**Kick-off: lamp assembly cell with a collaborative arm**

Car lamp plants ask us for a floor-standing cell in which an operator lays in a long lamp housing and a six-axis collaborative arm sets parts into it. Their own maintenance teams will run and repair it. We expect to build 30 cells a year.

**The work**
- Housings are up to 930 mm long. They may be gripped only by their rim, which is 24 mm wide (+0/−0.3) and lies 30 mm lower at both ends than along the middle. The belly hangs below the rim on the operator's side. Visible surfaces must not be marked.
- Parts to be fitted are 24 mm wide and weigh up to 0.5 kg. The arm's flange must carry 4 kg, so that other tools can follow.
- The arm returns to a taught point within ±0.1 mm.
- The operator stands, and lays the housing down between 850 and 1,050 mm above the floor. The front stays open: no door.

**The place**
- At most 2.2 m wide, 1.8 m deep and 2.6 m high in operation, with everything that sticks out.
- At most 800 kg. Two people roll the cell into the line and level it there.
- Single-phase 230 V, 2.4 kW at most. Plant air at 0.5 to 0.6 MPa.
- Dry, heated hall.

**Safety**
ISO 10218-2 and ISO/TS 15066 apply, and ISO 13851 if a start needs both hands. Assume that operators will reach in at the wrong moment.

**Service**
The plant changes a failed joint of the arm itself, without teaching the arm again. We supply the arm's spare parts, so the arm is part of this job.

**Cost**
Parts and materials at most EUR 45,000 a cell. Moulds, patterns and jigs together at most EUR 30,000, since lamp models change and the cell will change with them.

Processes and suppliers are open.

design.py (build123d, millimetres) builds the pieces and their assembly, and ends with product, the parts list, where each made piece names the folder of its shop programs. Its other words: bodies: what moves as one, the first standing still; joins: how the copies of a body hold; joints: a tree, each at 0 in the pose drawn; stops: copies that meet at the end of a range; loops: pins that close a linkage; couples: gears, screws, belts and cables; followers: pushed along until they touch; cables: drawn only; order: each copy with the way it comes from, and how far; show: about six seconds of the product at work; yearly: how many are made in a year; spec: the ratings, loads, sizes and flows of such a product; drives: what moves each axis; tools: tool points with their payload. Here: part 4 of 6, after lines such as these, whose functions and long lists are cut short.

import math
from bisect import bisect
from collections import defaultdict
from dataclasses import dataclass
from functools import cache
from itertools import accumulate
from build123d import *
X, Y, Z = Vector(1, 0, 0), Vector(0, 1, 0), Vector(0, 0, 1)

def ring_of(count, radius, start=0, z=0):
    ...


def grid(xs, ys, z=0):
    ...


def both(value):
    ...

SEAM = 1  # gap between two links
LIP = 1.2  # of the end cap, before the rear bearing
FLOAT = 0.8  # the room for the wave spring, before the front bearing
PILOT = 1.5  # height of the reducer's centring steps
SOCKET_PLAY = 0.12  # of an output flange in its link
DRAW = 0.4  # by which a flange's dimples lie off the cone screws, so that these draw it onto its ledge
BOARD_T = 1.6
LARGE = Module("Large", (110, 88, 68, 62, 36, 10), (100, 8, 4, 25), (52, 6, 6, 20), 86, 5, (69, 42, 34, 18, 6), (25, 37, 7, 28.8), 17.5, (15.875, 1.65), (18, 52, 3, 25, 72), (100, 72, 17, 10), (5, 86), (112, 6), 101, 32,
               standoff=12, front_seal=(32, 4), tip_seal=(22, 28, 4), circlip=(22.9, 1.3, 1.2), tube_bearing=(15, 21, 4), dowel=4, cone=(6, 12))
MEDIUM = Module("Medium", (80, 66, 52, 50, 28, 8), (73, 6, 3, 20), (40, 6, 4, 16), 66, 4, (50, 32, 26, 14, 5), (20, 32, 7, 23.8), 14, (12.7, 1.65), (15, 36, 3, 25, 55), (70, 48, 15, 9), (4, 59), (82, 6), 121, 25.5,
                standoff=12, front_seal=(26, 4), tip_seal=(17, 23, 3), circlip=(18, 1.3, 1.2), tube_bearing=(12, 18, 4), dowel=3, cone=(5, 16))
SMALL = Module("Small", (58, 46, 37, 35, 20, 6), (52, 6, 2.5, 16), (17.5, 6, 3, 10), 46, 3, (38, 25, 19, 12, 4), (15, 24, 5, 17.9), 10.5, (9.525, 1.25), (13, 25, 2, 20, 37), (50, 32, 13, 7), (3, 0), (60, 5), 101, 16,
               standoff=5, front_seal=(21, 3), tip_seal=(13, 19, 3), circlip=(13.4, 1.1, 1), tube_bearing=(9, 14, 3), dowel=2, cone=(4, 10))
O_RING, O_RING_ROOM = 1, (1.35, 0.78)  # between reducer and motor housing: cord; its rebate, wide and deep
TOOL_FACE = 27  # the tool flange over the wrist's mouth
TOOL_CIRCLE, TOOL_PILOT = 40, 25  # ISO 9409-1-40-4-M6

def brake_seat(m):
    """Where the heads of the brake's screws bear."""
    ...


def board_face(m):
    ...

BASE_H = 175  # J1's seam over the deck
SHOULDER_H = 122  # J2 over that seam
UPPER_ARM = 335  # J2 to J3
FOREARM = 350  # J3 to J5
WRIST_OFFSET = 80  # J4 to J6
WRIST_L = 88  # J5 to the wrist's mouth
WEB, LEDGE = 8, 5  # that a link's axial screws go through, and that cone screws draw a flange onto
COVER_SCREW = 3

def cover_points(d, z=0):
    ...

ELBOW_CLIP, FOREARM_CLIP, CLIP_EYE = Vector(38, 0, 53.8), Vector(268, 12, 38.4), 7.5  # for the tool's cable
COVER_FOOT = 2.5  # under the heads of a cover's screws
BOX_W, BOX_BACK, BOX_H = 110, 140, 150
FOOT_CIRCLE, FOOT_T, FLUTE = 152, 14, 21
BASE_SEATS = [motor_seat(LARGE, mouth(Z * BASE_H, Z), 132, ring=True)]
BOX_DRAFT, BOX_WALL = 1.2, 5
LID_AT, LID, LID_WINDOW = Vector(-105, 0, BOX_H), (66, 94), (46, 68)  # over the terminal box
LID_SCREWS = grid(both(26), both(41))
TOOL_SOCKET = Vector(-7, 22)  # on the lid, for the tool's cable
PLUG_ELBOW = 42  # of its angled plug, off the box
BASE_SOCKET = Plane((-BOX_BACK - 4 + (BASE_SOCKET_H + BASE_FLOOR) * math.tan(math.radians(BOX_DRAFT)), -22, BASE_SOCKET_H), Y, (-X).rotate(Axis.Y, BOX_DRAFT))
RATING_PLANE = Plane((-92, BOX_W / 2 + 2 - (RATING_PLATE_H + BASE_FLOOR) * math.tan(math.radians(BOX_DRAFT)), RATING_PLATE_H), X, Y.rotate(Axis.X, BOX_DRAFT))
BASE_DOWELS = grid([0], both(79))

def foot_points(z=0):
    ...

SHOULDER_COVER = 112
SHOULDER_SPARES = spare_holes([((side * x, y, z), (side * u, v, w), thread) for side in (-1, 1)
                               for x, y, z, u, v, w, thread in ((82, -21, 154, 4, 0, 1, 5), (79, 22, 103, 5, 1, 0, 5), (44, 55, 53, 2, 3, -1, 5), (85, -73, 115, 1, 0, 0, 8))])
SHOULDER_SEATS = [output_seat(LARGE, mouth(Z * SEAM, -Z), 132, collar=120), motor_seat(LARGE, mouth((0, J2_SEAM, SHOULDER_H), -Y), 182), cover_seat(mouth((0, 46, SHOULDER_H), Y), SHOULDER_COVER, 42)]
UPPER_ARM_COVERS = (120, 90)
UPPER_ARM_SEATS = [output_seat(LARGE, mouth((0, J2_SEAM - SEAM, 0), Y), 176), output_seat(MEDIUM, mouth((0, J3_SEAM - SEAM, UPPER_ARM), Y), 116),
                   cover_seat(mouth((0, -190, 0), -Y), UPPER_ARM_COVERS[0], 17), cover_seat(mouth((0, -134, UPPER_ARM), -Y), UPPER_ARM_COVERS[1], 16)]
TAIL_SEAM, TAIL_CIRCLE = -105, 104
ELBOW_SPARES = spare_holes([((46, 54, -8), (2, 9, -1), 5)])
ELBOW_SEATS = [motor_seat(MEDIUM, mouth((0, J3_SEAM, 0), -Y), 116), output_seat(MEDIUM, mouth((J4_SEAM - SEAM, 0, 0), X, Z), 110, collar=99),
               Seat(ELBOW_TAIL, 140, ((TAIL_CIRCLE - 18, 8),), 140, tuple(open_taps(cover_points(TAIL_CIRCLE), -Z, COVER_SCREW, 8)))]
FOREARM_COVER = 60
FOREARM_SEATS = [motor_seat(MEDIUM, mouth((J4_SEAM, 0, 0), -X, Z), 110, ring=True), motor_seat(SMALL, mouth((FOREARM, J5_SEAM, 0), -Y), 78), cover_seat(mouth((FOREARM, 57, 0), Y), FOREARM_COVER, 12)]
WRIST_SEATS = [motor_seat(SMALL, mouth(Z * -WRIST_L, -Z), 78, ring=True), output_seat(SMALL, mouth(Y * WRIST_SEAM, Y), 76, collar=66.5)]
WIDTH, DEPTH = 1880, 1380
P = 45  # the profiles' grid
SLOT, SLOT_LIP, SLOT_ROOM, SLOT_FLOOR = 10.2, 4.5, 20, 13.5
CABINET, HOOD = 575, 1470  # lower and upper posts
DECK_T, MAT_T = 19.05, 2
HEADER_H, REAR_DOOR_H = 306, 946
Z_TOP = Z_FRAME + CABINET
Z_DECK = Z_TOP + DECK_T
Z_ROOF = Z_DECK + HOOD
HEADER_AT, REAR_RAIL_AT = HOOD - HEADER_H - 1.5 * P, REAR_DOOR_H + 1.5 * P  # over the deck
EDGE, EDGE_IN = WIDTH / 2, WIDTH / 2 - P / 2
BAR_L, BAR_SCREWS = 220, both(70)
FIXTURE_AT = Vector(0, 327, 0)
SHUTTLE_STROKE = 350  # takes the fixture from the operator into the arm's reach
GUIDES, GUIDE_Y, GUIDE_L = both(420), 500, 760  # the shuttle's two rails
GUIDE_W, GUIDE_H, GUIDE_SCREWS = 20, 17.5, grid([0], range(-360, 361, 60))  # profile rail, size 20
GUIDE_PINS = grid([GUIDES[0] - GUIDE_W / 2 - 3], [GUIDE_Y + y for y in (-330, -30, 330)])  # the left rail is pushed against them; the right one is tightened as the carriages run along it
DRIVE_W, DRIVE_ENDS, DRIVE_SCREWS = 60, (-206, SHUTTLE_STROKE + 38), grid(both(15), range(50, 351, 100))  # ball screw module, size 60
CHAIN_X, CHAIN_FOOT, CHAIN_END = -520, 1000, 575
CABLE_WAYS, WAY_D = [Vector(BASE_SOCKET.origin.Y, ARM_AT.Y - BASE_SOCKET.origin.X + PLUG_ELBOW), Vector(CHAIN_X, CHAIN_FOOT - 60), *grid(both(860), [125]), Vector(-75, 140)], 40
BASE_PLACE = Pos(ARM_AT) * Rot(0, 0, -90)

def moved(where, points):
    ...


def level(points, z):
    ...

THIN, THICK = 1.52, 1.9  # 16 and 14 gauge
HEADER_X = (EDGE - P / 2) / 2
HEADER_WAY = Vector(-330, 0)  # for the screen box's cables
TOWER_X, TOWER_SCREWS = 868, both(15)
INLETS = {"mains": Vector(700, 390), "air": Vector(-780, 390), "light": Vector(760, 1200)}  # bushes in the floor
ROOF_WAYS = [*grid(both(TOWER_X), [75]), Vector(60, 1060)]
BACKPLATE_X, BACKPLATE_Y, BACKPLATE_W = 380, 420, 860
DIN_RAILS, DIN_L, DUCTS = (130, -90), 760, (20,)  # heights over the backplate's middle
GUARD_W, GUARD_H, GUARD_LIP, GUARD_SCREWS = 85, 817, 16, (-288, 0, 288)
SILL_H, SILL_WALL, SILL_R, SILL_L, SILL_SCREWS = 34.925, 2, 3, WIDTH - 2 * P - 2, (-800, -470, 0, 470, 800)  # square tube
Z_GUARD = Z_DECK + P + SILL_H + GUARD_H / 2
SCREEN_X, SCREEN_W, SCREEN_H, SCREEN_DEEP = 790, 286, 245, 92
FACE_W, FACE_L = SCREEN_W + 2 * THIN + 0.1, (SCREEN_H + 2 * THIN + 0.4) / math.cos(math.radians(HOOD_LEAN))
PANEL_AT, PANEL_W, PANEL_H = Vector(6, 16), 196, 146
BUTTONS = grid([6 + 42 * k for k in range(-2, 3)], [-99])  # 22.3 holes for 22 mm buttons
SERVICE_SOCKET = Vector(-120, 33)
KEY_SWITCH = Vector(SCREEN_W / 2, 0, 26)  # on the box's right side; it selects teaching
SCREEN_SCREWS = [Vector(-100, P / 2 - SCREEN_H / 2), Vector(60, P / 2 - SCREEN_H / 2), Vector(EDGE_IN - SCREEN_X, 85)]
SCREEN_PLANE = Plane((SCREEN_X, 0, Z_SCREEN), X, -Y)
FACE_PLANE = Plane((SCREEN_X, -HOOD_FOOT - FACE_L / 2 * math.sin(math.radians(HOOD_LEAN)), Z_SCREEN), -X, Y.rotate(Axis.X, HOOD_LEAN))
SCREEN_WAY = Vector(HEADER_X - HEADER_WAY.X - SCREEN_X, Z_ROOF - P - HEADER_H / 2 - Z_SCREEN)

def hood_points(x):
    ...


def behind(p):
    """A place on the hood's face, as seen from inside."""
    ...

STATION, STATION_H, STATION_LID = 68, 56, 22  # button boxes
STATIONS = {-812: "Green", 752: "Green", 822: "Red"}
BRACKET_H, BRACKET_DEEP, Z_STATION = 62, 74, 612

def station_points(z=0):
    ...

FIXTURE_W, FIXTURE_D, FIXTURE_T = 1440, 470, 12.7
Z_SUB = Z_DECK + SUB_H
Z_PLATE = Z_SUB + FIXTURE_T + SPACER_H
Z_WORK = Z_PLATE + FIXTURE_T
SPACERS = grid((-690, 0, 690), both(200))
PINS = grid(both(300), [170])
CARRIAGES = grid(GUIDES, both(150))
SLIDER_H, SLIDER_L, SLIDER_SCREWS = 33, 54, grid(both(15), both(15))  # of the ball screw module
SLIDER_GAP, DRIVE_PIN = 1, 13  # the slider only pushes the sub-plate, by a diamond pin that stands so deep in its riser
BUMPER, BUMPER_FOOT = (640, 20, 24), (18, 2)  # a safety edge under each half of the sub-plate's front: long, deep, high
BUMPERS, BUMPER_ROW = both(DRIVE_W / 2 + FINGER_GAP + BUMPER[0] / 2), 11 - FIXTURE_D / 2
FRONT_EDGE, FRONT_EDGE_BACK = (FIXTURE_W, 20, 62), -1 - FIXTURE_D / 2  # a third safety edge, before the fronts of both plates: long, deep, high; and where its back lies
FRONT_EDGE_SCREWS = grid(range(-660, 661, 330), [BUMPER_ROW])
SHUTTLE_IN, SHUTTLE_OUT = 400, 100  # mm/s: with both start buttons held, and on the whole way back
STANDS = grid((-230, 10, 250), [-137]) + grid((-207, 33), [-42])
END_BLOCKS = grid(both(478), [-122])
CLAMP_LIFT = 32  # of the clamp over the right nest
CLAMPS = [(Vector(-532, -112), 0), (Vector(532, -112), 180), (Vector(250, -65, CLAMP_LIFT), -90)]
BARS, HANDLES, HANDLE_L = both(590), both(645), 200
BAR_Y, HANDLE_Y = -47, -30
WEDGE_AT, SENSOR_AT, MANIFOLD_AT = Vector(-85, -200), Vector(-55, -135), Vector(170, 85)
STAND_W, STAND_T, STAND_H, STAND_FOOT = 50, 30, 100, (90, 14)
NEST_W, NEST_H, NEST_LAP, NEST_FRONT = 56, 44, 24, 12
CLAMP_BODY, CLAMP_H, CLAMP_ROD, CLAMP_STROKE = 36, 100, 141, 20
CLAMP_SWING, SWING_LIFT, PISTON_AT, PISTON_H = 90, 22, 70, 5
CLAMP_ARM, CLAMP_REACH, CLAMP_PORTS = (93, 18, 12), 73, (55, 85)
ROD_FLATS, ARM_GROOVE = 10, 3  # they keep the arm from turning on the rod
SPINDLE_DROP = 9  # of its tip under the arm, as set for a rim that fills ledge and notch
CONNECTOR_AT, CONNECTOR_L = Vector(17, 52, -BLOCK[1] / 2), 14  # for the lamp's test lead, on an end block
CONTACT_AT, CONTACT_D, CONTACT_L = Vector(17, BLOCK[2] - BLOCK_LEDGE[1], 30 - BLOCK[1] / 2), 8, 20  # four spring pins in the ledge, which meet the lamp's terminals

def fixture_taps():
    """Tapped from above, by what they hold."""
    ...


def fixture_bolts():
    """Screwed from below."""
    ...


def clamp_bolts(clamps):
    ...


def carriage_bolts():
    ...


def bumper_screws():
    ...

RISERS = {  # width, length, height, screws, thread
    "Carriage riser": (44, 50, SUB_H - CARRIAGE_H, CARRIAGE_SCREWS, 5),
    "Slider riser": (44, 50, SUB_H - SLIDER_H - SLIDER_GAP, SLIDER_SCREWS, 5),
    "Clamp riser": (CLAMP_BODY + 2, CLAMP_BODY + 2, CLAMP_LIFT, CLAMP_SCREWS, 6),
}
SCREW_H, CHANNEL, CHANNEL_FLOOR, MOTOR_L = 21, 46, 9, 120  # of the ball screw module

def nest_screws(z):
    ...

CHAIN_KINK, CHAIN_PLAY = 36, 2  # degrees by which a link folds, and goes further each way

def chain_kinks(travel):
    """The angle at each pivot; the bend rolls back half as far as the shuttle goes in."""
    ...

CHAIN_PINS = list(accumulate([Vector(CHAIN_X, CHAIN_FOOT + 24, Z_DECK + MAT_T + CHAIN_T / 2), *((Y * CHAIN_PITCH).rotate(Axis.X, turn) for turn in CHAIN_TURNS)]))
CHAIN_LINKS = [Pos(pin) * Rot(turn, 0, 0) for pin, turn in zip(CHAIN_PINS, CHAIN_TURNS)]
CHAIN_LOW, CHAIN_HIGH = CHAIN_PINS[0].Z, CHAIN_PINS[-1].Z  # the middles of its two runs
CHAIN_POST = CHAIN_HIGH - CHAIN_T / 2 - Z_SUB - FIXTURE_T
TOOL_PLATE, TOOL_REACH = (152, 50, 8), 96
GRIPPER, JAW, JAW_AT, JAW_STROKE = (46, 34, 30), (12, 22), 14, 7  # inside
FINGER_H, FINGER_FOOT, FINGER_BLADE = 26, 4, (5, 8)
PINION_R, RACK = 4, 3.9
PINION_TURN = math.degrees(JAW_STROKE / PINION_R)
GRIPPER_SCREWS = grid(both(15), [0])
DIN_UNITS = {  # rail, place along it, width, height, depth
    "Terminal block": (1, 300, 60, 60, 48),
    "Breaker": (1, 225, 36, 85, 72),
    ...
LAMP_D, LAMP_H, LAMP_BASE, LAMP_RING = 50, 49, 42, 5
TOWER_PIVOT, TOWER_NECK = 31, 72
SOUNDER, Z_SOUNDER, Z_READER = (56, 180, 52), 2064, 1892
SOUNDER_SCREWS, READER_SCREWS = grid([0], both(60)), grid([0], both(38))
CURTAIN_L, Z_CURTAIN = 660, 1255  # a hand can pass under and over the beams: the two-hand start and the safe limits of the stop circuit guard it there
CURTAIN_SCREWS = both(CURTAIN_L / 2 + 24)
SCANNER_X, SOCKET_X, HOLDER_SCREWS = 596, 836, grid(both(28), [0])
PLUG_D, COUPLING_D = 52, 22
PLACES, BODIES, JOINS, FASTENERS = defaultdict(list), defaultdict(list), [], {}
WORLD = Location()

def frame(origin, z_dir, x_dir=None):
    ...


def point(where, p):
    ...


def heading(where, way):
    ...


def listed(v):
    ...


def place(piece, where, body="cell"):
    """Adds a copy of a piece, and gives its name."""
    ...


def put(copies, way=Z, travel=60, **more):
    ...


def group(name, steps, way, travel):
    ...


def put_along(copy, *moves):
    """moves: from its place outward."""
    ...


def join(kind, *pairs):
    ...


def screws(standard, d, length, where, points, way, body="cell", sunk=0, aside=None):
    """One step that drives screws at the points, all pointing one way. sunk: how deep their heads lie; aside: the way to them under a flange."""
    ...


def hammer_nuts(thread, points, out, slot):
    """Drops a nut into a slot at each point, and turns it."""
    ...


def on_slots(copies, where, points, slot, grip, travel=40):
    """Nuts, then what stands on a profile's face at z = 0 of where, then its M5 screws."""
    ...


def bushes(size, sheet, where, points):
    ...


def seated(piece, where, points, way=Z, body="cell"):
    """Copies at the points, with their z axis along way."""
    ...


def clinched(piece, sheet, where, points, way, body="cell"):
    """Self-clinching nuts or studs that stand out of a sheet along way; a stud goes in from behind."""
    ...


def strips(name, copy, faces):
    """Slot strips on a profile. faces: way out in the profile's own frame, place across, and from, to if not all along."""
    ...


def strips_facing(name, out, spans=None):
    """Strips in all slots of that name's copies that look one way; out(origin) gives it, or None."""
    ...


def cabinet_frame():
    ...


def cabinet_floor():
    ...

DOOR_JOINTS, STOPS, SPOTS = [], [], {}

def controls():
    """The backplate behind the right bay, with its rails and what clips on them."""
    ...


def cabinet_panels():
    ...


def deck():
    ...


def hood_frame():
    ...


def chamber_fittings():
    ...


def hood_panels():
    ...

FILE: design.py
def all_strips():
    ends = lambda p: Y if p.Y > DEPTH / 2 else -Y
    sides = lambda p: X * math.copysign(1, p.X) if abs(p.X) > 1 else None
    guard, rear = (P + SILL_H, P + SILL_H + GUARD_H + 1), lambda p: -Y if p.Y > DEPTH / 2 and p.Z > Z_DECK + P - 1 else None
    steps = strips_facing("Cabinet post", ends) + strips_facing("Cabinet post", sides) + strips_facing("Cabinet foot rail", ends) + strips_facing("Cabinet mullion", ends)
    steps += strips_facing("Cabinet top rail", ends, {(1, P / 2): [(80, 1380)], (1, -P / 2): [(0, 1380), (1580, 1700)]}) + strips_facing("Cabinet side rail", sides) + strips_facing("Cabinet side mullion", sides)
    steps += strips_facing("Front post", ends, {(1, 0): [(0, guard[0] - 1), (guard[1], guard[1] + 250)], (2, 0): [(0, guard[0] - 1), (guard[1], guard[1] + 170), (HOOD - 145, HOOD)]})
    steps += strips_facing("Front post", sides) + strips_facing("Rear post", ends) + strips_facing("Rear post", sides)
    steps += strips("Front post", 1, [(-Y, P / 2)]) + strips("Front post", 2, [(Y, P / 2)])
    steps += strips_facing("Long sill rail", ends, {(1, 0): [(0, 1710)]}) + strips_facing("Long sill rail", rear) + strips_facing("Long rail", ends, {(1, 0): [(0, 1535)], (2, 0): [(10, 1790)]})
    steps += strips_facing("Side sill rail", sides) + strips_facing("Side rail", sides) + strips_facing("Side rail", lambda p: -sides(p) if p.Z < Z_ROOF - P else None)
    return steps + strips_facing("Header mullion", ends, {(1, 0): [(HEADER_H - 170, HEADER_H)]}) + strips_facing("Rear mullion", ends)


def tower(where):
    """A lamp tower, screwed into its foot."""
    lamps = [place(f"{colour} lamp", where * Pos(0, 0, LAMP_BASE + k * LAMP_H)) for k, colour in enumerate(("Green", "Amber", "Red"))]
    tops = [place(name, where * Pos(0, 0, LAMP_BASE + k * LAMP_H - LAMP_RING)) for k, name in enumerate(("Tower ring", "Tower ring", "Tower cap"), 1)]
    return put([place("Tower base", where), *lamps, *tops], heading(where, Z), 20)


def screen_box():
    box, face = SCREEN_PLANE.location, FACE_PLANE.location
    steps = hammer_nuts(5, moved(box, SCREEN_SCREWS[:2]), -Y, X) + hammer_nuts(5, moved(box, SCREEN_SCREWS[2:]), -Y, Z)
    built = put(place("Screen box", box))
    for side in (-1, 1):
        built += clinched("Clinch nut M3", "Screen box-1", box, hood_points(side * (SCREEN_W / 2 - THIN)), X * -side)
    key = box * frame(KEY_SWITCH, -X, Z)
    built += put(place("Key switch", key), X, 45) + put(place("Button nut", key * Pos(0, 0, THIN)), -X, 45)
    steps += group("screen box", built, -Y, 60) + screws("ISO7380", 5, 12, box, level(SCREEN_SCREWS, THIN), -Z) + bushes(30, "Screen panel-1", box, [SCREEN_WAY + Z * THIN])
    out, at = -FACE_PLANE.z_dir, lambda p, z=0: face * Pos(behind(p) + Z * z)
    hood = put(place("Screen hood", face)) + put([place("Touchscreen", at(PANEL_AT)), place("Touchscreen glass", at(PANEL_AT))], out, 40) + put([place("Legend plate", at(p)) for p in BUTTONS], out, 10)
    join("snap", ("Touchscreen-1", "Screen hood-1"))
    hood += put([place(name, at(p)) for name, p in zip(("Selector", "Selector", "Yellow button", "Red button", "White button", "Service socket"), BUTTONS + [SERVICE_SOCKET])], out, 45)
    hood += put([place("Button nut", at(p, THIN)) for p in BUTTONS + [SERVICE_SOCKET]], -out, 45)
    steps += group("screen hood", hood, -Y, 80)
    for side in (-1, 1):
        steps += screws("ISO7380", 3, 6, box, hood_points(side * FACE_W / 2), X * -side)
    return steps


def front_fittings():
    front = lambda x, z, y=0: frame((x, y, z), -Y, X)
    sill = frame((-SILL_L / 2, SILL_H / 2, Z_DECK + P + SILL_H / 2), X, Y)
    feet = grid(SILL_SCREWS, [P / 2], Z_DECK + P)
    steps = hammer_nuts(5, feet, Z, X) + put(place("Sill", sill), Z, 50) + screws("ISO4762", 5, 12, WORLD, [p + Z * SILL_WALL for p in feet], -Z, sunk=SILL_H)
    for side in (-1, 1):
        curtain = frame((side * (EDGE - P), P / 2, Z_CURTAIN), X * -side, Y * -side)
        parts = [place("Light curtain", curtain), place("Curtain lens", curtain)] + [place("Curtain end", curtain * Rot(0, 0, turn) * Pos(0, CURTAIN_L / 2)) for turn in (0, 180)]
        steps += on_slots(parts, curtain, grid([0], CURTAIN_SCREWS), Z, 4)
        bolts = [Vector(side * EDGE_IN, 0, Z_GUARD + z) for z in GUARD_SCREWS]
        steps += hammer_nuts(8, bolts, -Y, Z) + put(place("Curtain guard", frame((side * (EDGE - GUARD_W / 2), -THICK, Z_GUARD), Y, X * -side)), -Y, 30)
        steps += put([place("Washer M8", frame(p - Y * THICK, -Y)) for p in bolts], -Y, 10) + screws("ISO7380", 8, 16, WORLD, [p - Y * (THICK + 1.6) for p in bolts], Y)
    for name, where, points, slot in (("Socket block", front(SOCKET_X, Z_DECK + P / 2), [Vector()], X), ("Code reader", front(-EDGE_IN, Z_READER), READER_SCREWS, Z), ("Sounder", front(-EDGE_IN, Z_SOUNDER), SOUNDER_SCREWS, Z)):
        steps += on_slots(place(name, where), where, points, slot, 4)
    for x, colour in STATIONS.items():
        bracket, box = front(x, Z_STATION - THICK + BRACKET_H / 2), Pos(x, -6 - STATION / 2, Z_STATION)
        steps += on_slots(place("Station bracket", bracket), bracket, grid(both(18), [Z_TOP - P / 2 - bracket.position.Z]), X, THICK)
        parts = [place("Station base", box), place("Station lid", box * Pos(0, 0, STATION_H - STATION_LID)), place(f"{colour} mushroom", box * Pos(0, 0, STATION_H))]
        steps += put(parts, -Y, 80) + screws("ISO7380", 4, 10, box, station_points(-THICK), Z)
    holder = SPOTS["scanner"] = front(SCANNER_X, Z_TOP - P / 2)
    steps += on_slots([place("Scanner holder", holder), place("Scanner", holder)], holder, HOLDER_SCREWS, X, 4)
    hook = Vector(0, 0, Z_DECK + HEADER_AT + 143)
    board = front(0, hook.Z - 98, -1.6)
    steps += hammer_nuts(5, [hook], -Y, Z) + put(place("Washer M8", frame(hook, -Y)), -Y, 10) + put([place("Clipboard", board), place("Clipboard clip", board)], -Y, 20) + screws("ISO7380", 5, 16, WORLD, [hook - Y * 4.6], Y)
    foot = Pos(TOWER_X, P / 2, Z_ROOF + THIN)
    steps += put(place("Tower foot", foot)) + screws("ISO7380", 5, 16, foot, grid(TOWER_SCREWS, [0], 4), -Z) + tower(foot * frame((-TOWER_NECK, 0, TOWER_PIVOT), -X))
    return steps + tower(Pos(-EDGE_IN, -SOUNDER[2] / 2 - 1, Z_SOUNDER + SOUNDER[1] / 2)) + screen_box()


AXES, DRIVES, COUPLES, LOOPS, FOLLOWERS = [], [], [], [], []


def cable_chain():
    """Link is snapped to link from the bracket on the deck; the last one's pivots lie in the bracket on the shuttle."""
    steps, before = put([place("Cable chain", Pos(CHAIN_PINS[0])), place("Cable chain end", Pos(CHAIN_PINS[-1]) * Rot(180, 0, 0), "shuttle")]), "cell"
    for k, (where, kink) in enumerate(zip(CHAIN_LINKS, chain_kinks(0)), 1):
        steps.append({"put": [place("Cable chain link", where, body := f"chain {k}")], "in_place": "opened"})
        AXES.append({"name": body, "type": "hinge", "on": before, "moves": body, "at": listed(where.position), "axis": [1, 0, 0], "range": [-CHAIN_PLAY * (k > 1) - kink, CHAIN_KINK + CHAIN_PLAY - kink], "limp": True})
        before = body
    LOOPS.append({"between": [before, "shuttle"], "at": listed(CHAIN_PINS[-1]), "axis": [1, 0, 0]})
    return steps

def shuttle():
    """The sub-plate rides on four carriages, and a ball screw module between the rails moves it."""
    at, steps = lambda z: Pos(FIXTURE_AT + Z * z), []
    riser = lambda name, p, top=Z_SUB: place(name, at(top - RISERS[name][2] / 2) * Pos(p), "shuttle")
    stops = seated("Dowel 6x12", WORLD, level(GUIDE_PINS, Z_DECK - 8))
    join("press", *[(pin, "Deck-1") for pin in stops])
    steps += put(stops, Z, 15)
    for x in GUIDES:
        where = Pos(x, GUIDE_Y, Z_DECK)
        steps += put(place("Guide rail", where), Z, 20) + screws("ISO4762", 5, 16, where, level(GUIDE_SCREWS, 9), -Z, sunk=9)
    for p in CARRIAGES:
        steps += put(place("Carriage", at(Z_DECK) * Pos(p), "shuttle"), Y * math.copysign(1, p.Y), 450 if p.Y > 0 else 100)
    drive, slider = place("Shuttle drive", at(Z_DECK)), place("Shuttle slider", at(Z_DECK), "shuttle")
    steps += put([drive, slider, place("Shuttle motor", at(Z_DECK))], Z, 20) + screws("ISO4762", 5, 12, at(Z_DECK), level(DRIVE_SCREWS, 3.8), -Z, sunk=30)
    AXES.append({"name": "shuttle", "type": "slide", "on": "cell", "moves": "shuttle", "at": listed(at(Z_DECK + SCREW_H).position), "axis": [0, 1, 0], "range": [0, SHUTTLE_STROKE]})
    DRIVES.append({"joint": "shuttle", "by": [drive, slider], "rated": 180, "peak": 540, "speed": SHUTTLE_IN, "brake": True})  # 0.32 and 0.95 N m on a lead of 10
    STOPS.extend({"joint": "shuttle", "at": end, "between": [slider, drive]} for end in (0, SHUTTLE_STROKE))
    plate_top = at(Z_SUB + FIXTURE_T)
    low = Z_SUB - SLIDER_GAP
    steps += put([riser("Carriage riser", p) for p in CARRIAGES] + [riser("Slider riser", Vector(), low)]) + screws("ISO4762", 5, 45, at(low), SLIDER_SCREWS, -Z, "shuttle")
    join("glue", (pusher := place("Diamond pin 12x60", at(low - DRIVE_PIN) * Rot(0, 0, 90), "shuttle"), "Slider riser-1"))
    built = put(place("Sub-plate", at(Z_SUB), "shuttle")) + put([place("Safety edge", at(Z_SUB) * Pos(X * x), "shuttle") for x in BUMPERS], -Z, 10)
    built += screws("ISO7380", 5, 12, at(Z_SUB - BUMPER_FOOT[1]), bumper_screws(), Z, "shuttle")
    built += put(place("Front edge", at(Z_SUB), "shuttle"), Z, 20)
    built += screws("ISO7380", 5, 12, at(Z_SUB + FIXTURE_T + BUMPER_FOOT[1]), FRONT_EDGE_SCREWS, -Z, "shuttle", sunk=FRONT_EDGE[2])
    steps += put(pusher, Z, 20) + group("sub-plate", built, Z, 60)
    steps += screws("ISO4762", 5, 60, plate_top, carriage_bolts(), -Z, "shuttle")
    pins = [place("Dowel 12x60", at(Z_SUB) * Pos(PINS[0]), "shuttle"), place("Diamond pin 12x60", at(Z_SUB) * Pos(PINS[1]) * Rot(0, 0, 90), "shuttle")]
    join("press", (pins[0], "Sub-plate-1"))
    join("glue", (pins[1], "Sub-plate-1"))
    foot, post = Pos(CHAIN_X, CHAIN_FOOT + 12, Z_DECK), Pos(CHAIN_X, CHAIN_END + 12, Z_SUB + FIXTURE_T)
    steps += put(pins, Z, 20) + put([place("Spacer", plate_top * Pos(p), "shuttle") for p in SPACERS] + [place("Chain post", post, "shuttle"), place("Washer M10", foot)])
    steps += cable_chain() + screws("ISO7380", 5, 12, foot, [Z * (MAT_T + 3)], -Z, sunk=20)
    return steps + screws("ISO4762", 5, 60, post, [Z * (CHAIN_POST + 3)], -Z, "shuttle", sunk=20)


def clamp(name, where):
    """A cylinder swings an arm over the lamp and pulls it down; a spindle at the arm's tip is set to the lamp's rim. Swung away, it leaves the seat open from above."""
    under, t, swing = CLAMP_ROD - ARM_GROOVE, CLAMP_ARM[2], f"{name} swing"
    cylinder, piston, rod = place("Clamp cylinder", where, "shuttle"), place("Clamp piston", where, name), place("Clamp rod", where, swing)
    tip = lambda piece, z: place(piece, where * Pos(CLAMP_REACH, 0, z), swing)
    built = put(place("Clamp arm", where * Pos(0, 0, under + t / 2), swing)) + put(tip("Clamp spindle", under - SPINDLE_DROP), -Z, 25) + put(tip("Thin nut M6", under + t), Z, 10)
    at = listed(where.position + Z * (PISTON_AT + PISTON_H / 2))
    AXES.append({"name": name, "type": "slide", "on": "shuttle", "moves": name, "at": at, "axis": [0, 0, -1], "range": [-SWING_LIFT, CLAMP_STROKE]})
    AXES.append({"name": swing, "type": "hinge", "on": name, "moves": swing, "at": at, "axis": [0, 0, 1], "range": [-5, CLAMP_SWING + 5]})
    DRIVES.append({"joint": name, "by": [cylinder, piston], "rated": 100, "peak": 120, "speed": 100})  # bore 20, rod 12, pulling at 0.5 and 0.6 MPa
    FOLLOWERS.append({"joint": swing, "between": [rod, cylinder], "pushed": True})
    STOPS.extend({"joint": name, "at": end, "between": [piston, cylinder]} for end in (-SWING_LIFT, CLAMP_STROKE))
    return put([cylinder, piston, rod]) + group(name, built, Z, 20) + screws("ISO7380", 6, 20, where, [Z * (under + t)], -Z, swing)


def fixture():
    top, under, taps = Pos(FIXTURE_AT + Z * Z_WORK), Pos(FIXTURE_AT + Z * Z_PLATE), fixture_taps()
    part = lambda piece, where: place(piece, where, "shuttle")
    bolts = lambda d, length, where, points, way: screws("ISO4762", d, length, where, points, way, "shuttle")
    upright = lambda p, turn=0: top * Pos(p) * Rot(0, 0, turn) * Rot(90, 0, 0)
    built = put(part("Fixture plate", under))
    loose = [part("End block", upright(p, 180 * (p.X > 0))) for p in END_BLOCKS] + [part("Bow handle", top * Pos(x, HANDLE_Y)) for x in HANDLES]
    raised, turn = CLAMPS[2]
    loose += [part("Wedge", upright(WEDGE_AT)), part("Part sensor", top * Pos(SENSOR_AT)), part("Clamp riser", top * Pos(raised - Z * CLAMP_LIFT / 2) * Rot(0, 0, turn))]
    SPOTS["connector"] = PLACES["End block"][1] * frame(CONNECTOR_AT, -Z, X)
    built += put(loose) + put(part("Test connector", SPOTS["connector"]), -Y, 20) + put(part("Lamp contact", PLACES["End block"][1] * frame(CONTACT_AT, Y, X)), Z, 25)
    join("press", ("Lamp contact-1", "End block-2"))
    for p in STANDS:
        where = upright(p)
        stand = put(part("Stand", where)) + put(part("Nest", frame(point(where, (0, STAND_H, STAND_T / 2)), X, Y)), -Y, 20) + bolts(5, 20, where, nest_screws(STAND_T / 2 + NEST_FRONT), -Z)
        built += group(f"stand {len(PLACES['Stand'])}", stand, Z, 30)
    built += bolts(6, 25, top, level(taps["stand"], STAND_FOOT[1]), -Z)
    for k, (p, turn) in enumerate(CLAMPS, 1):
        built += clamp(f"clamp {k}", top * Pos(p) * Rot(0, 0, turn))
    built += bolts(6, 25, under, fixture_bolts() + clamp_bolts(CLAMPS[:2]), Z) + bolts(6, 55, under, clamp_bolts(CLAMPS[2:]), Z)
    built += put([part("Fixture bar", top * frame((x, BAR_Y - BAR_L / 2, P / 2), Y, Z)) for x in BARS] + [part("Valve manifold", top * Pos(MANIFOLD_AT))])
    built += bolts(6, 40, top, level(taps["bar"], P - SLOT_FLOOR), -Z) + bolts(6, 30, top, level(taps["manifold"], 20), -Z)
    return group("fixture", built, Z, 60) + screws("ISO10642", 8, 60, top, SPACERS, -Z, "shuttle")


TURN, LEAN, RISE = 10, 5, 8
LINKS = {"cell": BASE_PLACE}
LINKS["shoulder"] = BASE_PLACE * Pos(0, 0, BASE_H) * Rot(0, 0, -TURN)
LINKS["upper arm"] = LINKS["shoulder"] * Pos(0, 0, SHOULDER_H) * Rot(0, -LEAN, 0)
LINKS["elbow"] = LINKS["forearm"] = LINKS["upper arm"] * Pos(0, 0, UPPER_ARM) * Rot(0, LEAN - RISE, 0)
LINKS["wrist"] = LINKS["forearm"] * Pos(FOREARM, -WRIST_OFFSET, 0) * Rot(0, RISE, 0)
LINKS["hand"] = frame(point(LINKS["wrist"], Z * -WRIST_L), -Z, -X)
MODULES = {}


def module(name, m, holder, seat, driven, output):
    """Builds a joint module, screws it into the link that holds it, and fits its seal and output flange."""
    case, rotor, size = LINKS[holder] * seat.at.location, f"{name} rotor", m.name
    out, at = heading(case, Z), lambda z: case * Pos(0, 0, z)
    MODULES[name] = (m, case, holder, output, driven)
    part = lambda piece, body=holder, where=case: place(f"{size} {piece}", where, body)
    dowel = lambda body, where, spot, z: place(f"Dowel {m.dowel}x{4 * m.dowel}", where * Pos(m.dowel_point(spot, z)), body)
    housing, stator, cap, spring = part("motor housing"), part("stator"), part("end cap"), part("wave spring", holder, at(m.z_seat - FLOAT))
    shaft, magnets, wave = part("rotor shaft", rotor), part("rotor", rotor), part("wave generator", rotor)
    clip, tail_clip = (part("circlip", rotor, at(z)) for z in (m.z_hub, m.z_tail - m.circlip[2]))
    front, rear = [[part("bearing outer", holder, at(z)), part("bearing inner", rotor, at(z))] for z in (m.z_front, m.z_brake)]
    brake, ring_in, head = [part("brake body"), part("brake disc", rotor)], part("motor ring", rotor), part("encoder head")
    gear, o_ring = [part("reducer housing"), part("reducer output", driven, output)], part("O-ring", holder, at(m.z_gear + O_RING_ROOM[1] / 2))
    front_seal, tip_seal = part("front seal", holder, at(m.z_seat + 0.5)), part("tip seal", driven, output * Pos(0, 0, m.z_tip) * Rot(180, 0, 0))
    tube, ring_out, tail = part("cable tube", driven, output), part("output ring", driven, output), m.z_encoder - m.tube_bearing[2]
    steady = [part("tube bearing outer", holder, at(tail)), part("tube bearing inner", driven, output * Pos(0, 0, tail))]
    keys, lining = [place("Key", case * seat_of_key.location, rotor) for seat_of_key in m.keys()], place(f"Lead sleeve {math.ceil(m.bearing[2] + LIP)}", case * Pos(m.socket("motor", m.z_brake)), holder)
    # The pilot centres the reducer and the pin only clocks it, so the pin is turned until its lands lie along the screw circle, and bonded
    mount_pin = place(f"Diamond pin {m.dowel}x{4 * m.dowel}", case * Pos(m.dowel_point("mount", m.z_gear - m.pin_shank)) * Rot(0, 0, 90), holder)
    join("glue", (stator, housing), (magnets, shaft), (brake[1], shaft), (ring_in, shaft), (ring_out, tube), (lining, cap), (rear[0], cap), (mount_pin, housing))
    join("press", (front[1], shaft), (rear[1], shaft), (front_seal, housing), (tip_seal, gear[1]), (tube, gear[1]), (steady[1], tube), *[(key, shaft) for key in keys])
    join("snap", (clip, shaft), (tail_clip, shaft))
    steps = put(housing) + put(mount_pin, out, 20) + put(spring, -out, 50) + put(front, -out, 50) + put(stator, -out, 50) + group(f"{name} shaft", put(shaft) + put(magnets, -out, 60), -out, 70)
    steps += group(f"{name} end cap", put(cap) + put(lining, out, 15), -out, 40) + put(rear, -out, 40) + put(front_seal, out, 30) + put(keys, heading(case, X), 3) + put(brake, -out, 30)
    steps += screws("ISO4762", m.brake[2], m.brake[3], case, m.brake_points(brake_seat(m)), Z, holder) + put(tail_clip, -out, 10) + put(ring_in, -out, 10) + put(wave, out, 25) + put(clip, out, 10) + put(o_ring, out, 25)
    steps += group(f"{name} reducer", put(gear) + put(tip_seal, -out, 25) + put(tube, -out, 40), out, 120) + put(head, -out, 10) + put(steady, -out, 10) + put(ring_out, -out, 10)
    steps += put([place(f"Standoff M{m.brake[2]}", case * frame(p, -Z), holder) for p in m.encoder_points(m.z_encoder - BOARD_T)], -out, 10)
    steps += put(part("drive board", holder, at(m.z_board) * Rot(180, 0, 0)), -out, 10) + screws("ISO4762", m.brake[2], m.brake[2] + 3, case, m.encoder_points(board_face(m)), Z, holder)
    steps = group(f"{name} module", steps, out, 170) + screws("ISO4762", m.mount[2], m.mount[3], case, m.mount_points(m.z_gear + m.gear[5]), -Z, holder, sunk=m.gear[4])
    link = BODIES[holder][0] if holder != "cell" else "Base-1"
    seal, flange = part("lip seal"), place("Tool flange", output, driven) if driven == "hand" else part("output flange", driven, output)
    web = m.z_out - PILOT + m.flange[3]
    pins = [dowel(driven, output, "output", web - 4 * m.dowel)] + ([dowel(driven, output, "rim", m.flange[2] - 2.5 * m.dowel)] if driven != "hand" else [])
    join("press", (seal, link), *[(pin, flange) for pin in pins])
    steps += put(seal, out, 15) + group(f"{name} flange", put(flange) + put(pins, out, 40), out, 15) + screws("ISO4762", m.output[2], m.output[3], output, m.output_points(web), -Z, driven, sunk=TOOL_FACE)
    if seat.step:
        join("glue", (red := part("red ring"), link))
        steps += put(red, out, 50)
    return steps, (stator, magnets), (wave, gear[1])


def axis(name, m, parent, child, seat, socket, way, travel, torque, reverse=False):
    """One axis of the arm. seat holds the module (in the child if reverse); socket takes its flange."""
    holder, driven = (child, parent) if reverse else (parent, child)
    output = LINKS[driven] * socket.at.location * Pos(0, 0, SEAM) * Rot(180, 0, 0) if socket else LINKS[driven]
    steps, motor, reducer = module(name, m, holder, seat, driven, output)
    line = {"type": "hinge", "at": listed(output.position), "axis": listed(heading(LINKS[parent], way))}
    AXES.extend([{"name": name, "on": parent, "moves": child, **line, "range": travel}, {"name": f"{name} rotor", "on": holder, "moves": f"{name} rotor", **line}])
    COUPLES.append({"follows": f"{name} rotor", "drive": name, "ratio": m.ratio if reverse else -m.ratio, "between": list(reducer), "unit": True})
    DRIVES.append({"joint": name, "by": list(motor), "rated": torque[0], "peak": torque[1], "speed": 180, "brake": True})
    return steps


def link_screws(m, body, socket, length=0):
    """Screws of that length through the web, or cone screws round the collar."""
    where, (d, long) = LINKS[body] * socket.at.location, m.cone
    if length:
        return screws("ISO4762", m.link[0], length, where, m.axial_points(SEAM - m.flange[2] - WEB), Z, body)
    tip = (m.flange[0] - SOCKET_PLAY - d - 1) / 2 + DRAW + d / 8
    ends = [where * frame(way * (tip + long) - Z * (m.z_radial - SEAM), way) for way in m.radial_ways()]
    return [step for end in ends for step in put(place(f"Cone screw M{d}x{long}", end, body), heading(end, Z), long + 50)]


def close(piece, body, seat, d):
    where = LINKS[body] * seat.at.location
    return put(place(piece, LINKS[body], body), heading(where, Z), 50) + screws("ISO4762", COVER_SCREW, 8, where, cover_points(d, COVER_FOOT), -Z, body)


def terminal_box():
    """The arm's connector, the lid with the tool's socket, and the rating plate."""
    back, lid, side = BASE_PLACE * BASE_SOCKET.location, BASE_PLACE * Pos(LID_AT), BASE_PLACE * RATING_PLANE.location
    out, top = heading(back, Z), lid * Pos(TOOL_SOCKET + Z * THICK)
    steps = put(place("Base socket", back), out, 20) + put_along(place("Base socket nut", back * Pos(0, 0, -BOX_WALL - 5.02)), out * -25, heading(BASE_PLACE, Y) * -BASE_SOCKET.origin.Y, Z * BOX_H)
    built = put(place("Base lid", lid)) + put(place("Tool socket", top), Z, 20) + put(place("Tool socket nut", top * Pos(0, 0, -THICK - 5)), -Z, 12)
    steps += group("base lid", built, Z, 20) + screws("ISO7380", 3, 8, lid, level(LID_SCREWS, THICK), -Z)
    join("snap", (place("Base plug", back), "Base socket-1"), (place("Tool plug", top), "Tool socket-1"))
    join("glue", (place("Rating plate", side), "Base-1"))
    return steps + put("Base plug-1", out, 20) + put("Rating plate-1", heading(side, Z), 10)


def arm():
    """The ranges are the bare arm's. In the cell its controller keeps it off the walls and the fixture, and turns J4 and J6 no further than the tool's cable reaches.
    Its screws are of class 12.9 and go in with thread locker. Each module's zero is stored in its encoders on the bench, and the dowels keep it when a module is changed.
    The boards of J2 and J5 are plugged under their covers, J5's by a lead that is laid into the forearm's notch first; the others before their module goes in, on leads long enough to reach out of the link's mouth."""
    link = {body: place(body.capitalize(), LINKS[body], body) for body in ("shoulder", "upper arm", "elbow", "forearm", "wrist")}
    toward = lambda body, socket: -heading(LINKS[body] * socket.at.location, Z)
    dowels = [place(piece, BASE_PLACE * Pos(p - Z * 13)) for piece, p in zip(("Dowel 6x20", "Diamond pin 6x20"), BASE_DOWELS)]
    join("press", (dowels[0], "Deck-1"))
    join("glue", (dowels[1], "Deck-1"))
    steps = put(dowels, Z, 20) + put(place("Base", BASE_PLACE), Z, 20) + screws("ISO4762", 8, 30, BASE_PLACE, foot_points(FOOT_T), -Z)
    steps += terminal_box() + axis("J1", LARGE, "cell", "shoulder", BASE_SEATS[0], SHOULDER_SEATS[0], Z, [TURN - 175, TURN + 175], (95, 157))
    steps += put(link["shoulder"], Z, 30) + link_screws(LARGE, "shoulder", SHOULDER_SEATS[0])
    steps += axis("J2", LARGE, "shoulder", "upper arm", SHOULDER_SEATS[1], UPPER_ARM_SEATS[0], Y, [LEAN - 110, LEAN + 110], (95, 157))
    steps += put(link["upper arm"], toward("upper arm", UPPER_ARM_SEATS[0]), 30) + link_screws(LARGE, "upper arm", UPPER_ARM_SEATS[0], 20)
    elbow = put(link["elbow"]) + axis("J3", MEDIUM, "upper arm", "elbow", ELBOW_SEATS[0], UPPER_ARM_SEATS[1], Y, [RISE - LEAN - 150, RISE - LEAN + 70], (45, 70), reverse=True)
    steps += group("elbow", elbow, -toward("upper arm", UPPER_ARM_SEATS[1]), 30) + link_screws(MEDIUM, "upper arm", UPPER_ARM_SEATS[1], 16)
    forearm = put(link["forearm"]) + axis("J4", MEDIUM, "elbow", "forearm", FOREARM_SEATS[0], ELBOW_SEATS[1], X, [-180, 180], (45, 70), reverse=True)
    steps += group("forearm", forearm, heading(LINKS["forearm"], X), 30) + link_screws(MEDIUM, "elbow", ELBOW_SEATS[1])
    steps += axis("J5", SMALL, "forearm", "wrist", FOREARM_SEATS[1], WRIST_SEATS[1], Y, [-90 - RISE - 120, -90 - RISE + 120], (8.9, 14))
    steps += put(link["wrist"], toward("wrist", WRIST_SEATS[1]), 30) + link_screws(SMALL, "wrist", WRIST_SEATS[1])
    steps += axis("J6", SMALL, "wrist", "hand", WRIST_SEATS[0], None, -Z, [-400, 400], (8.9, 14))
    steps += close("Shoulder cover", "shoulder", SHOULDER_SEATS[2], SHOULDER_COVER) + close("Tail cover", "elbow", ELBOW_SEATS[2], TAIL_CIRCLE) + close("Forearm cover", "forearm", FOREARM_SEATS[2], FOREARM_COVER)
    for piece, seat, d in zip(("Root cover", "Hub cover"), UPPER_ARM_SEATS[2:], UPPER_ARM_COVERS):
        steps += close(piece, "upper arm", seat, d)
    for body, hole in [("shoulder", hole) for hole in SHOULDER_SPARES] + [("elbow", hole) for hole in ELBOW_SPARES]:
        where = LINKS[body] * frame(hole.at + hole.along * 2, -hole.along)
        steps += put(place(f"Blanking screw M{hole.d}", where, body), heading(where, Z), 40)
    for body, at in (("elbow", ELBOW_CLIP), ("forearm", FOREARM_CLIP)):
        steps += put(place("Cable clip", LINKS[body] * Pos(at), body), heading(LINKS[body], Z), 10) + screws("ISO7380", 3, 6, LINKS[body], [at + Z * 2], -Z, body, sunk=11)
    return steps


GRIP = LINKS["hand"] * Pos(TOOL_REACH, 0, TOOL_FACE + TOOL_PLATE[2])


def tool():
    face, t = LINKS["hand"] * Pos(0, 0, TOOL_FACE), TOOL_PLATE[2]
    join("press", (dowel := place("Dowel 6x12", face * Pos(TOOL_CIRCLE / 2, 0, -5), "hand"), "Tool plate-1"))
    steps = group("tool plate", put(place("Tool plate", face * Pos(0, 0, t / 2), "hand")) + put(dowel, Z, 10), -Z, 20) + screws("ISO10642", 6, 16, face, ring_of(4, TOOL_CIRCLE / 2, 45, t), -Z, "hand")
    unit, fingers = [place("Gripper body", GRIP, "hand"), place("Gripper motor", GRIP, "hand"), place("Gripper pinion", GRIP, "pinion")], []
    AXES.append({"name": "gripper", "type": "hinge", "on": "hand", "moves": "pinion", "at": listed(point(GRIP, Z * 20)), "axis": listed(heading(GRIP, Z)), "range": [0, PINION_TURN]})
    for side, body in ((1, "jaw"), (-1, "other jaw")):
        jaw = GRIP * Rot(0, 0, 90 - 90 * side) * Pos(JAW_AT, 0)
        unit.append(place("Gripper jaw", jaw, body))
        seat = jaw * frame(Z * (GRIPPER[2] + 2), -Y, X)
        finger, pad = place("Finger", seat, body), place("Finger pad", seat * frame((FINGER_BLADE[0], (FINGER_FOOT + FINGER_H) / 2), -X, Y), body)
        join("glue", (pad, finger))
        fingers += group(f"{body} finger", put(finger) + put(pad, heading(seat, -X), 15), -Z, 10) + screws("ISO4762", 3, 10, jaw, grid([0], both(6), GRIPPER[2] + 2 + FINGER_FOOT), -Z, body, sunk=FINGER_H)
        AXES.append({"name": body, "type": "slide", "on": "hand", "moves": body, "at": listed(point(jaw, Z * GRIPPER[2])), "axis": listed(heading(GRIP, X * -side)), "range": [0, JAW_STROKE]})
        STOPS.extend({"joint": body, "at": end, "between": [unit[-1], unit[0]]} for end in (0, JAW_STROKE))
        COUPLES.append({"follows": body, "drive": "gripper", "ratio": math.radians(PINION_R), "between": [unit[-1], unit[2]], "unit": True})
    DRIVES.append({"joint": "gripper", "by": [unit[0], unit[2]], "rated": 0.24, "peak": 0.32, "speed": 570, "brake": True})  # 30 N at each jaw
    return steps + put(unit, -Z, 20) + screws("ISO4762", 4, 16, GRIP, level(GRIPPER_SCREWS, -t), Z, "hand") + fingers + put("Tool plug-1", Z, 20)


PLUG_AT, COUPLING_AT = Vector(INLETS["mains"].X, DEPTH - 150, PLUG_D / 2), Vector(INLETS["air"].X, DEPTH - 150, COUPLING_D / 2)
ORDER = cabinet_frame() + controls() + cabinet_floor() + cabinet_panels() + deck() + arm() + tool() + shuttle() + fixture() + hood_frame() + all_strips() + chamber_fittings() + hood_panels() + front_fittings()
ORDER += put([place("Mains plug", frame(PLUG_AT, Y)), place("Air coupling", frame(COUPLING_AT, Y))], Y, 200)


# ---------------------------------------------------------------- cables and hoses

BEND = 3.3  # radius of a cable's bends, in diameters
SHEATH, GREY, BLUE, ORANGE, EARTH = "black rubber", "grey plastic", "#2c7fd0 plastic", "orange plastic", "#9db81e plastic"


def on(body, where, *points):
    return [(body, point(where, p)) for p in points]


def via(*points):
    return on("cell", WORLD, *points)


def rounded(d, corners):
    """Points and directions along straight runs that are bent at the corners."""
    r, spots = BEND * d, [(*corners[0], corners[1][1] - corners[0][1])]
    for (_, a), (body, b), (_, c) in zip(corners, corners[1:], corners[2:]):
        u, v = (b - a).normalized(), (c - b).normalized()
        angle = math.acos(min(u.dot(v), 1))
        if angle > 0.01:
            start, side, count = b - u * r * math.tan(angle / 2), (v - u * u.dot(v)).normalized(), math.ceil(angle / 0.53)
            turns = [(math.sin(angle * k / count), math.cos(angle * k / count)) for k in range(count + 1)]
            spots += [(body, start + u * r * s + side * r * (1 - c), u * c + side * s) for s, c in turns]
    return spots + [(*corners[-1], corners[-1][1] - corners[-2][1])]


def hanging(points):
    """Points and directions of a length that hangs free."""
    way = lambda k: (points[k + 1][1] - points[k][1]).normalized() if 0 <= k < len(points) - 1 else Vector()
    return [(body, p, way(k - 1) + way(k)) for k, (body, p) in enumerate(points)]


def cable(d, finish, spots):
    spots = [spot for spot, after in zip(spots, spots[1:]) if (after[1] - spot[1]).length > 0.1] + spots[-1:]
    return {"d": d, "finish": finish, "through": [[body, listed(p), listed(way.normalized())] for body, p, way in spots]}


def laid(d, finish, corners):
    return cable(d, finish, rounded(d, corners))


def terminal(name, x, side, deep):
    """On the top (side 1) or bottom of a unit on the backplate, at x along its rail."""
    row, _, _, high, _ = DIN_UNITS[name]
    return Vector(x, DIN_RAILS[row] + side * high / 2, deep)


def panel_wires():
    face, wires = SPOTS["backplate"], []
    toward_duct = lambda name, x, deep: terminal(name, x, 1 if DIN_UNITS[name][0] else -1, deep)
    for d, finish, a, x0, b, x1, lane, depths in (  # lane: across the duct; the 48 V cores go in pairs
        (4, GREY, "Breaker", 220, "Supply 24 V", 160, -12, [16]), (4, GREY, "Breaker", 238, "Supply 48 V", 80, -12, [23, 27.5]),
        (4.5, ORANGE, "Supply 48 V", 0, "Contactor", 60, 0, [16, 21]), (4.5, ORANGE, "Contactor", 100, "Fuse holder", 160, 0, [16, 21]),
        (9, ORANGE, "Fuse holder", 180, "Arm controller", -140, -6, [31]), (2.5, ORANGE, "Fuse holder", 237, "Shuttle driver", 260, 6, [16, 19]),
        (3, BLUE, "Supply 24 V", 140, "Safety relay", -40, -12, [38]), (3, BLUE, "Supply 24 V", 122, "PLC", -180, -12, [42]), (3, BLUE, "Supply 24 V", 178, "Shuttle driver", 278, -12, [46]),
        (3, BLUE, "Supply 24 V", 143, "Arm controller", -220, -12, [34]), (3, BLUE, "PLC", -200, "Arm controller", -240, 0, [16]), (3, BLUE, "Arm controller", -160, "Shuttle driver", 300, 12, [46]),
        (3, BLUE, "Safety relay", -58, "Contactor", 42, 6, [26]), (3, BLUE, "Safety relay", -62, "Contactor", 120, 6, [38]),
        (3, BLUE, "Safety relay", -78, "Shuttle driver", 282, 12, [42]), (4, BLUE, "Safety relay", -82, "Arm controller", -180, 6, [22]), (3, BLUE, "Safety relay", -100, "PLC", -160, 12, [16]),
    ):
        y = DUCTS[0] + lane
        wires += [laid(d, finish, on("cell", face, toward_duct(a, x0, deep), (x0, y, deep), (x1, y, deep), toward_duct(b, x1, deep))) for deep in depths]
    links = [(4.5, ORANGE, terminal("Contactor", 66, 1, deep), terminal("Contactor", 104, 1, deep), 195) for deep in (30, 36)]
    for d, finish, a, b, y in links + [(4, GREY, terminal("Terminal block", 278, -1, 20), terminal("Breaker", 225, -1, 20), -160)]:
        wires.append(laid(d, finish, on("cell", face, a, (a.X, y, a.Z), (b.X, y, b.Z), b)))
    return wires


def earth_leads():
    block = lambda x, side, deep, run: on("cell", SPOTS["backplate"], start := terminal("Terminal block", x, side, deep), start + Y * side * run)
    lug = lambda name, body="cell": on(body, SPOTS[f"{name} earth"], (-50, 0, 12), (-28, 0, 2.5), (-14, 0, 2.5))
    door = block(326, -1, 16, 32) + via((760, 400, 180), (812, 200, 156), (836, 76, 156)) + on("door 2", WORLD, (836, 76, 322)) + lug("door", "door 2")
    runs = (block(320, 1, 12, 25) + lug("plate"), block(326, -1, 8, 80) + lug("floor"), block(300, 1, 28, 25) + via((740, 340, 340), (740, 300, 530)) + lug("frame"), door)
    return [laid(3, EARTH, run) for run in runs]


def supply_cables():
    face, switch, inlet = SPOTS["backplate"], SPOTS["isolator"], INLETS["mains"]
    mains = via(PLUG_AT, PLUG_AT - Y * 60, (inlet.X, PLUG_AT.Y - 220, 5), inlet + Z * 5) + on("cell", face, terminal("Terminal block", inlet.X - BACKPLATE_X, -1, BACKPLATE_Y - inlet.Y))
    block = terminal("Terminal block", 297, -1, 38)
    door_loop = on("cell", face, block, block - Y * 70) + via((800, 200, 142), (820, 90, 142)) + on("door 2", WORLD, (820, 90, 330), (760, 160, 380)) + on("door 2", switch, (0, 0, -110), (0, 0, -56))
    trunk = terminal("Arm controller", -300, -1, 60)
    plug = point(BASE_PLACE * BASE_SOCKET.location, (0, 40, PLUG_ELBOW))
    arm_feed = on("cell", face, trunk, trunk - Y * 80, (-480, trunk.Y - 80, trunk.Z)) + via((-100, plug.Y - 100, point(face, trunk).Z - 80), (plug.X, plug.Y, 400), plug)
    fan_lead = terminal("Supply 24 V", 170, -1, 90)
    fan_feed = on("cell", face, fan_lead, fan_lead - Y * 60) + via((850, 330, 120)) + on("cell", SPOTS["fan"], (0, -121, 90), (0, -90, 30), (0, -59.5, 30))
    lamp_lead, bush, roof = terminal("Supply 24 V", 150, -1, 70), INLETS["light"], ROOF_WAYS[2]
    lamp = on("cell", face, lamp_lead, lamp_lead - Y * 50) + via((835, 350, 130), (835, 600, 130), bush + Z * 130, bush + Z * 40, (bush.X, DEPTH + 10, 40), (EDGE_IN, DEPTH + 10, 400))
    lamp += via((EDGE_IN + 10, DEPTH + 10, Z_ROOF - 110), (EDGE + 9, DEPTH + 4, Z_ROOF - 45), (EDGE + 9, DEPTH - 40, Z_ROOF - 4), (EDGE - 3, 1255, Z_ROOF + 18), (900, 1200, Z_ROOF + 26), (700, 1060, Z_ROOF + 6))
    lamp += via(roof + Vector(150, 0, Z_ROOF + 6), roof + Vector(60, 0, Z_ROOF + 26), roof + Z * (Z_ROOF + 26), roof + Z * (Z_ROOF - P - 13), (12, roof.Y - 25, Z_ROOF - P - 13), (12, DEPTH / 2 + 310, Z_ROOF - P - 13))
    return [laid(10, SHEATH, mains), laid(8, GREY, door_loop), laid(12, SHEATH, arm_feed), laid(4, GREY, fan_feed), laid(6, SHEATH, lamp)]


def to_way(unit, x, lane, way, seat):
    """From a unit's top, under the cross members, to below a hole in the deck; and the place in that hole."""
    start = point(SPOTS["backplate"], terminal(unit, x, 1, 16 + 7 * (lane % 7)))
    spot, z = way + (ring_of(1, 12, 45 * seat)[0] if seat < 8 else Vector()), 545 + 9 * (lane // 7)
    return via(start, (start.X, start.Y, z), (spot.X, start.Y, z), spot + Z * z), spot

def field_cables():
    left, right, out = CABLE_WAYS[2], CABLE_WAYS[3], []
    hood = lambda p, z: point(FACE_PLANE.location, behind(p) + Z * z)
    hole = Vector(HEADER_X - HEADER_WAY.X, 0, Z_ROOF - P - HEADER_H / 2)
    for lane, seat, shift, end in ((0, 2, 5, [hood(PANEL_AT, 70), hood(PANEL_AT, 30)]), (1, 3, -5, [hood(BUTTONS[0], 75), hood(BUTTONS[0], 38)])):
        run, spot = to_way("PLC", -165 - 8 * lane, lane, right, seat)
        out.append(laid(5, GREY, run + via(spot + Z * (hole.Z + shift), hole + Vector(0, spot.Y, shift), hole + Vector(0, -40, shift), *end)))
    out += [laid(2, BLUE, via(hood(a + X * 4, 38), hood(a + X * 4, 48), hood(b - X * 4, 48), hood(b - X * 4, 38))) for a, b in zip(BUTTONS, BUTTONS[1:-1])]
    run, spot = to_way("Safety relay", -108, 15, right, 5)
    out.append(laid(4, GREY, run + via(spot + Z * hole.Z, hole + Vector(6, spot.Y), hole + Vector(6, -40), hood(BUTTONS[-1], 75), hood(BUTTONS[-1], 38))))
    key, reset = point(SCREEN_PLANE.location, KEY_SWITCH - X * 38), BUTTONS[-1] + X * 5
    out.append(laid(2, BLUE, via(key, key - X * 15, hood(reset, 55), hood(reset, 38))))
    for start, z, port in ((BUTTONS[-2] + X * 4, 38, PANEL_AT + Vector(40, -46)), (SERVICE_SOCKET, 16, PANEL_AT + Vector(-74, 17))):
        out.append(laid(2, BLUE, via(hood(start, z), hood(start, 48), hood(port, 48), hood(port, 30))))
    run, spot = to_way("PLC", -181, 2, right, 1)
    slack = [Vector(x, y, Z_ROOF + z) for x, y, z in ((885, 200, 22), (900, 280, 46), (880, 345, 18), (840, 290, 5), (845, 75, 5), (TOWER_X, 55, 12))]
    out.append(laid(4, GREY, run + via(spot + Z * (Z_ROOF - 150), ROOF_WAYS[1] + Z * (Z_ROOF - 60), ROOF_WAYS[1] + Z * (Z_ROOF + 22), *slack, (TOWER_X, P / 2 + 14, Z_ROOF + 12))))
    for lane, shift, end in ((3, 2.5, [(-EDGE_IN + 12, 30, Z_ROOF + 22), (-EDGE_IN + 21, -6, Z_ROOF + 22), (-EDGE_IN + 21, -6, Z_ROOF)]), (4, -2.5, [(-EDGE - 12, 30, Z_ROOF + 22), (-EDGE - 12, -18, Z_ROOF - 30), (-EDGE - 12, -18, Z_READER + 80), (-EDGE_IN - 12, -18, Z_READER + 70), (-EDGE_IN - 12, -18, Z_READER + 52)])):
        run, spot = to_way("PLC", -165 - 8 * lane, lane, left, lane - 2)
        way = ROOF_WAYS[0] + X * shift
        out.append(laid(4, SHEATH, run + via(spot + Z * (Z_ROOF - 150), way + Z * (Z_ROOF - 60), way + Z * (Z_ROOF + 22), *end)))
    for lane, side, way, x in ((5, 1, right, -62), (6, -1, left, -78)):
        run, spot = to_way("Safety relay", x, lane, way, 7 if side > 0 else 5)
        foot = Vector(side * (EDGE - P - 18), P / 2, Z_CURTAIN - CURTAIN_L / 2 - 12)
        out.append(laid(4, SHEATH, run + via(spot + Z * 800, foot - Z * 70, foot)))
    over_sill = lambda spot, x: via(spot + Z * 750, (x, 60, 786), (x, -14, 786))
    for lane, (x, colour) in enumerate(STATIONS.items(), 7):
        side = 1 if x > 0 else -1
        run, spot = to_way("Safety relay", -98 + 4 * lane, lane, right if x > 0 else left, 6 if colour == "Green" and x > 0 else 0 if x > 0 else 7)
        cross = side * (762 if colour == "Green" else 770)
        out.append(laid(6, GREY, run + over_sill(spot, cross) + via((x - side * 22, -22, 705), (x - side * 22, -22, Z_STATION + STATION_H))))
    run, spot = to_way("PLC", -205, 10, right, 8)
    out.append(laid(4, GREY, run + over_sill(spot, 778) + via((790, -7, Z_DECK + P / 2), (SOCKET_X - 12, -7, Z_DECK + P / 2))))
    run, spot = to_way("PLC", -213, 11, right, 4)
    loop = via((754, -40, 745), (762, -100, 661), (733, -120, 595), (703, -150, 564), (668, -172, 548), (632, -186, 560), (620, -178, 582), point(SPOTS["scanner"], (33.6, -43.2, 157.8)))
    out.append(cable(4, SHEATH, rounded(4, run + over_sill(spot, 754) + loop[:1])[:-1] + hanging(loop)))
    connector = point(SPOTS["connector"], Z * CONNECTOR_L)
    test_lead = [(480, 80, 842), (530, 15, 806), (624, -70, 748), (747, -165, 663), (803, -160, 514), (852, -140, 370), (881, -130, 262), (879, -125, 201), (837, -115, 180),
                 (794, -109, 213), (767, -110, 309), (749, -110, 423), (796, -110, 536), (843, -103, 651), (SOCKET_X + 1, -58, 700), (SOCKET_X, -14, Z_DECK + P / 2)]
    return out + [cable(10, SHEATH, hanging(on("shuttle", WORLD, connector, connector + Vector(3, -20, -4)) + via(*test_lead)))]


def through_chain(shift, y):
    """From the hole in the deck, through the cable chain, and on over the fixture plate as far as y."""
    x = CHAIN_X + shift
    pivots = [(f"chain {k}", pin + X * shift) for k, pin in enumerate(CHAIN_PINS[:-1], 1)]
    return via((x, CABLE_WAYS[1].Y, CHAIN_LOW)) + pivots + on("shuttle", WORLD, CHAIN_PINS[-1] + X * shift, (x, FIXTURE_AT.Y + y, CHAIN_HIGH))
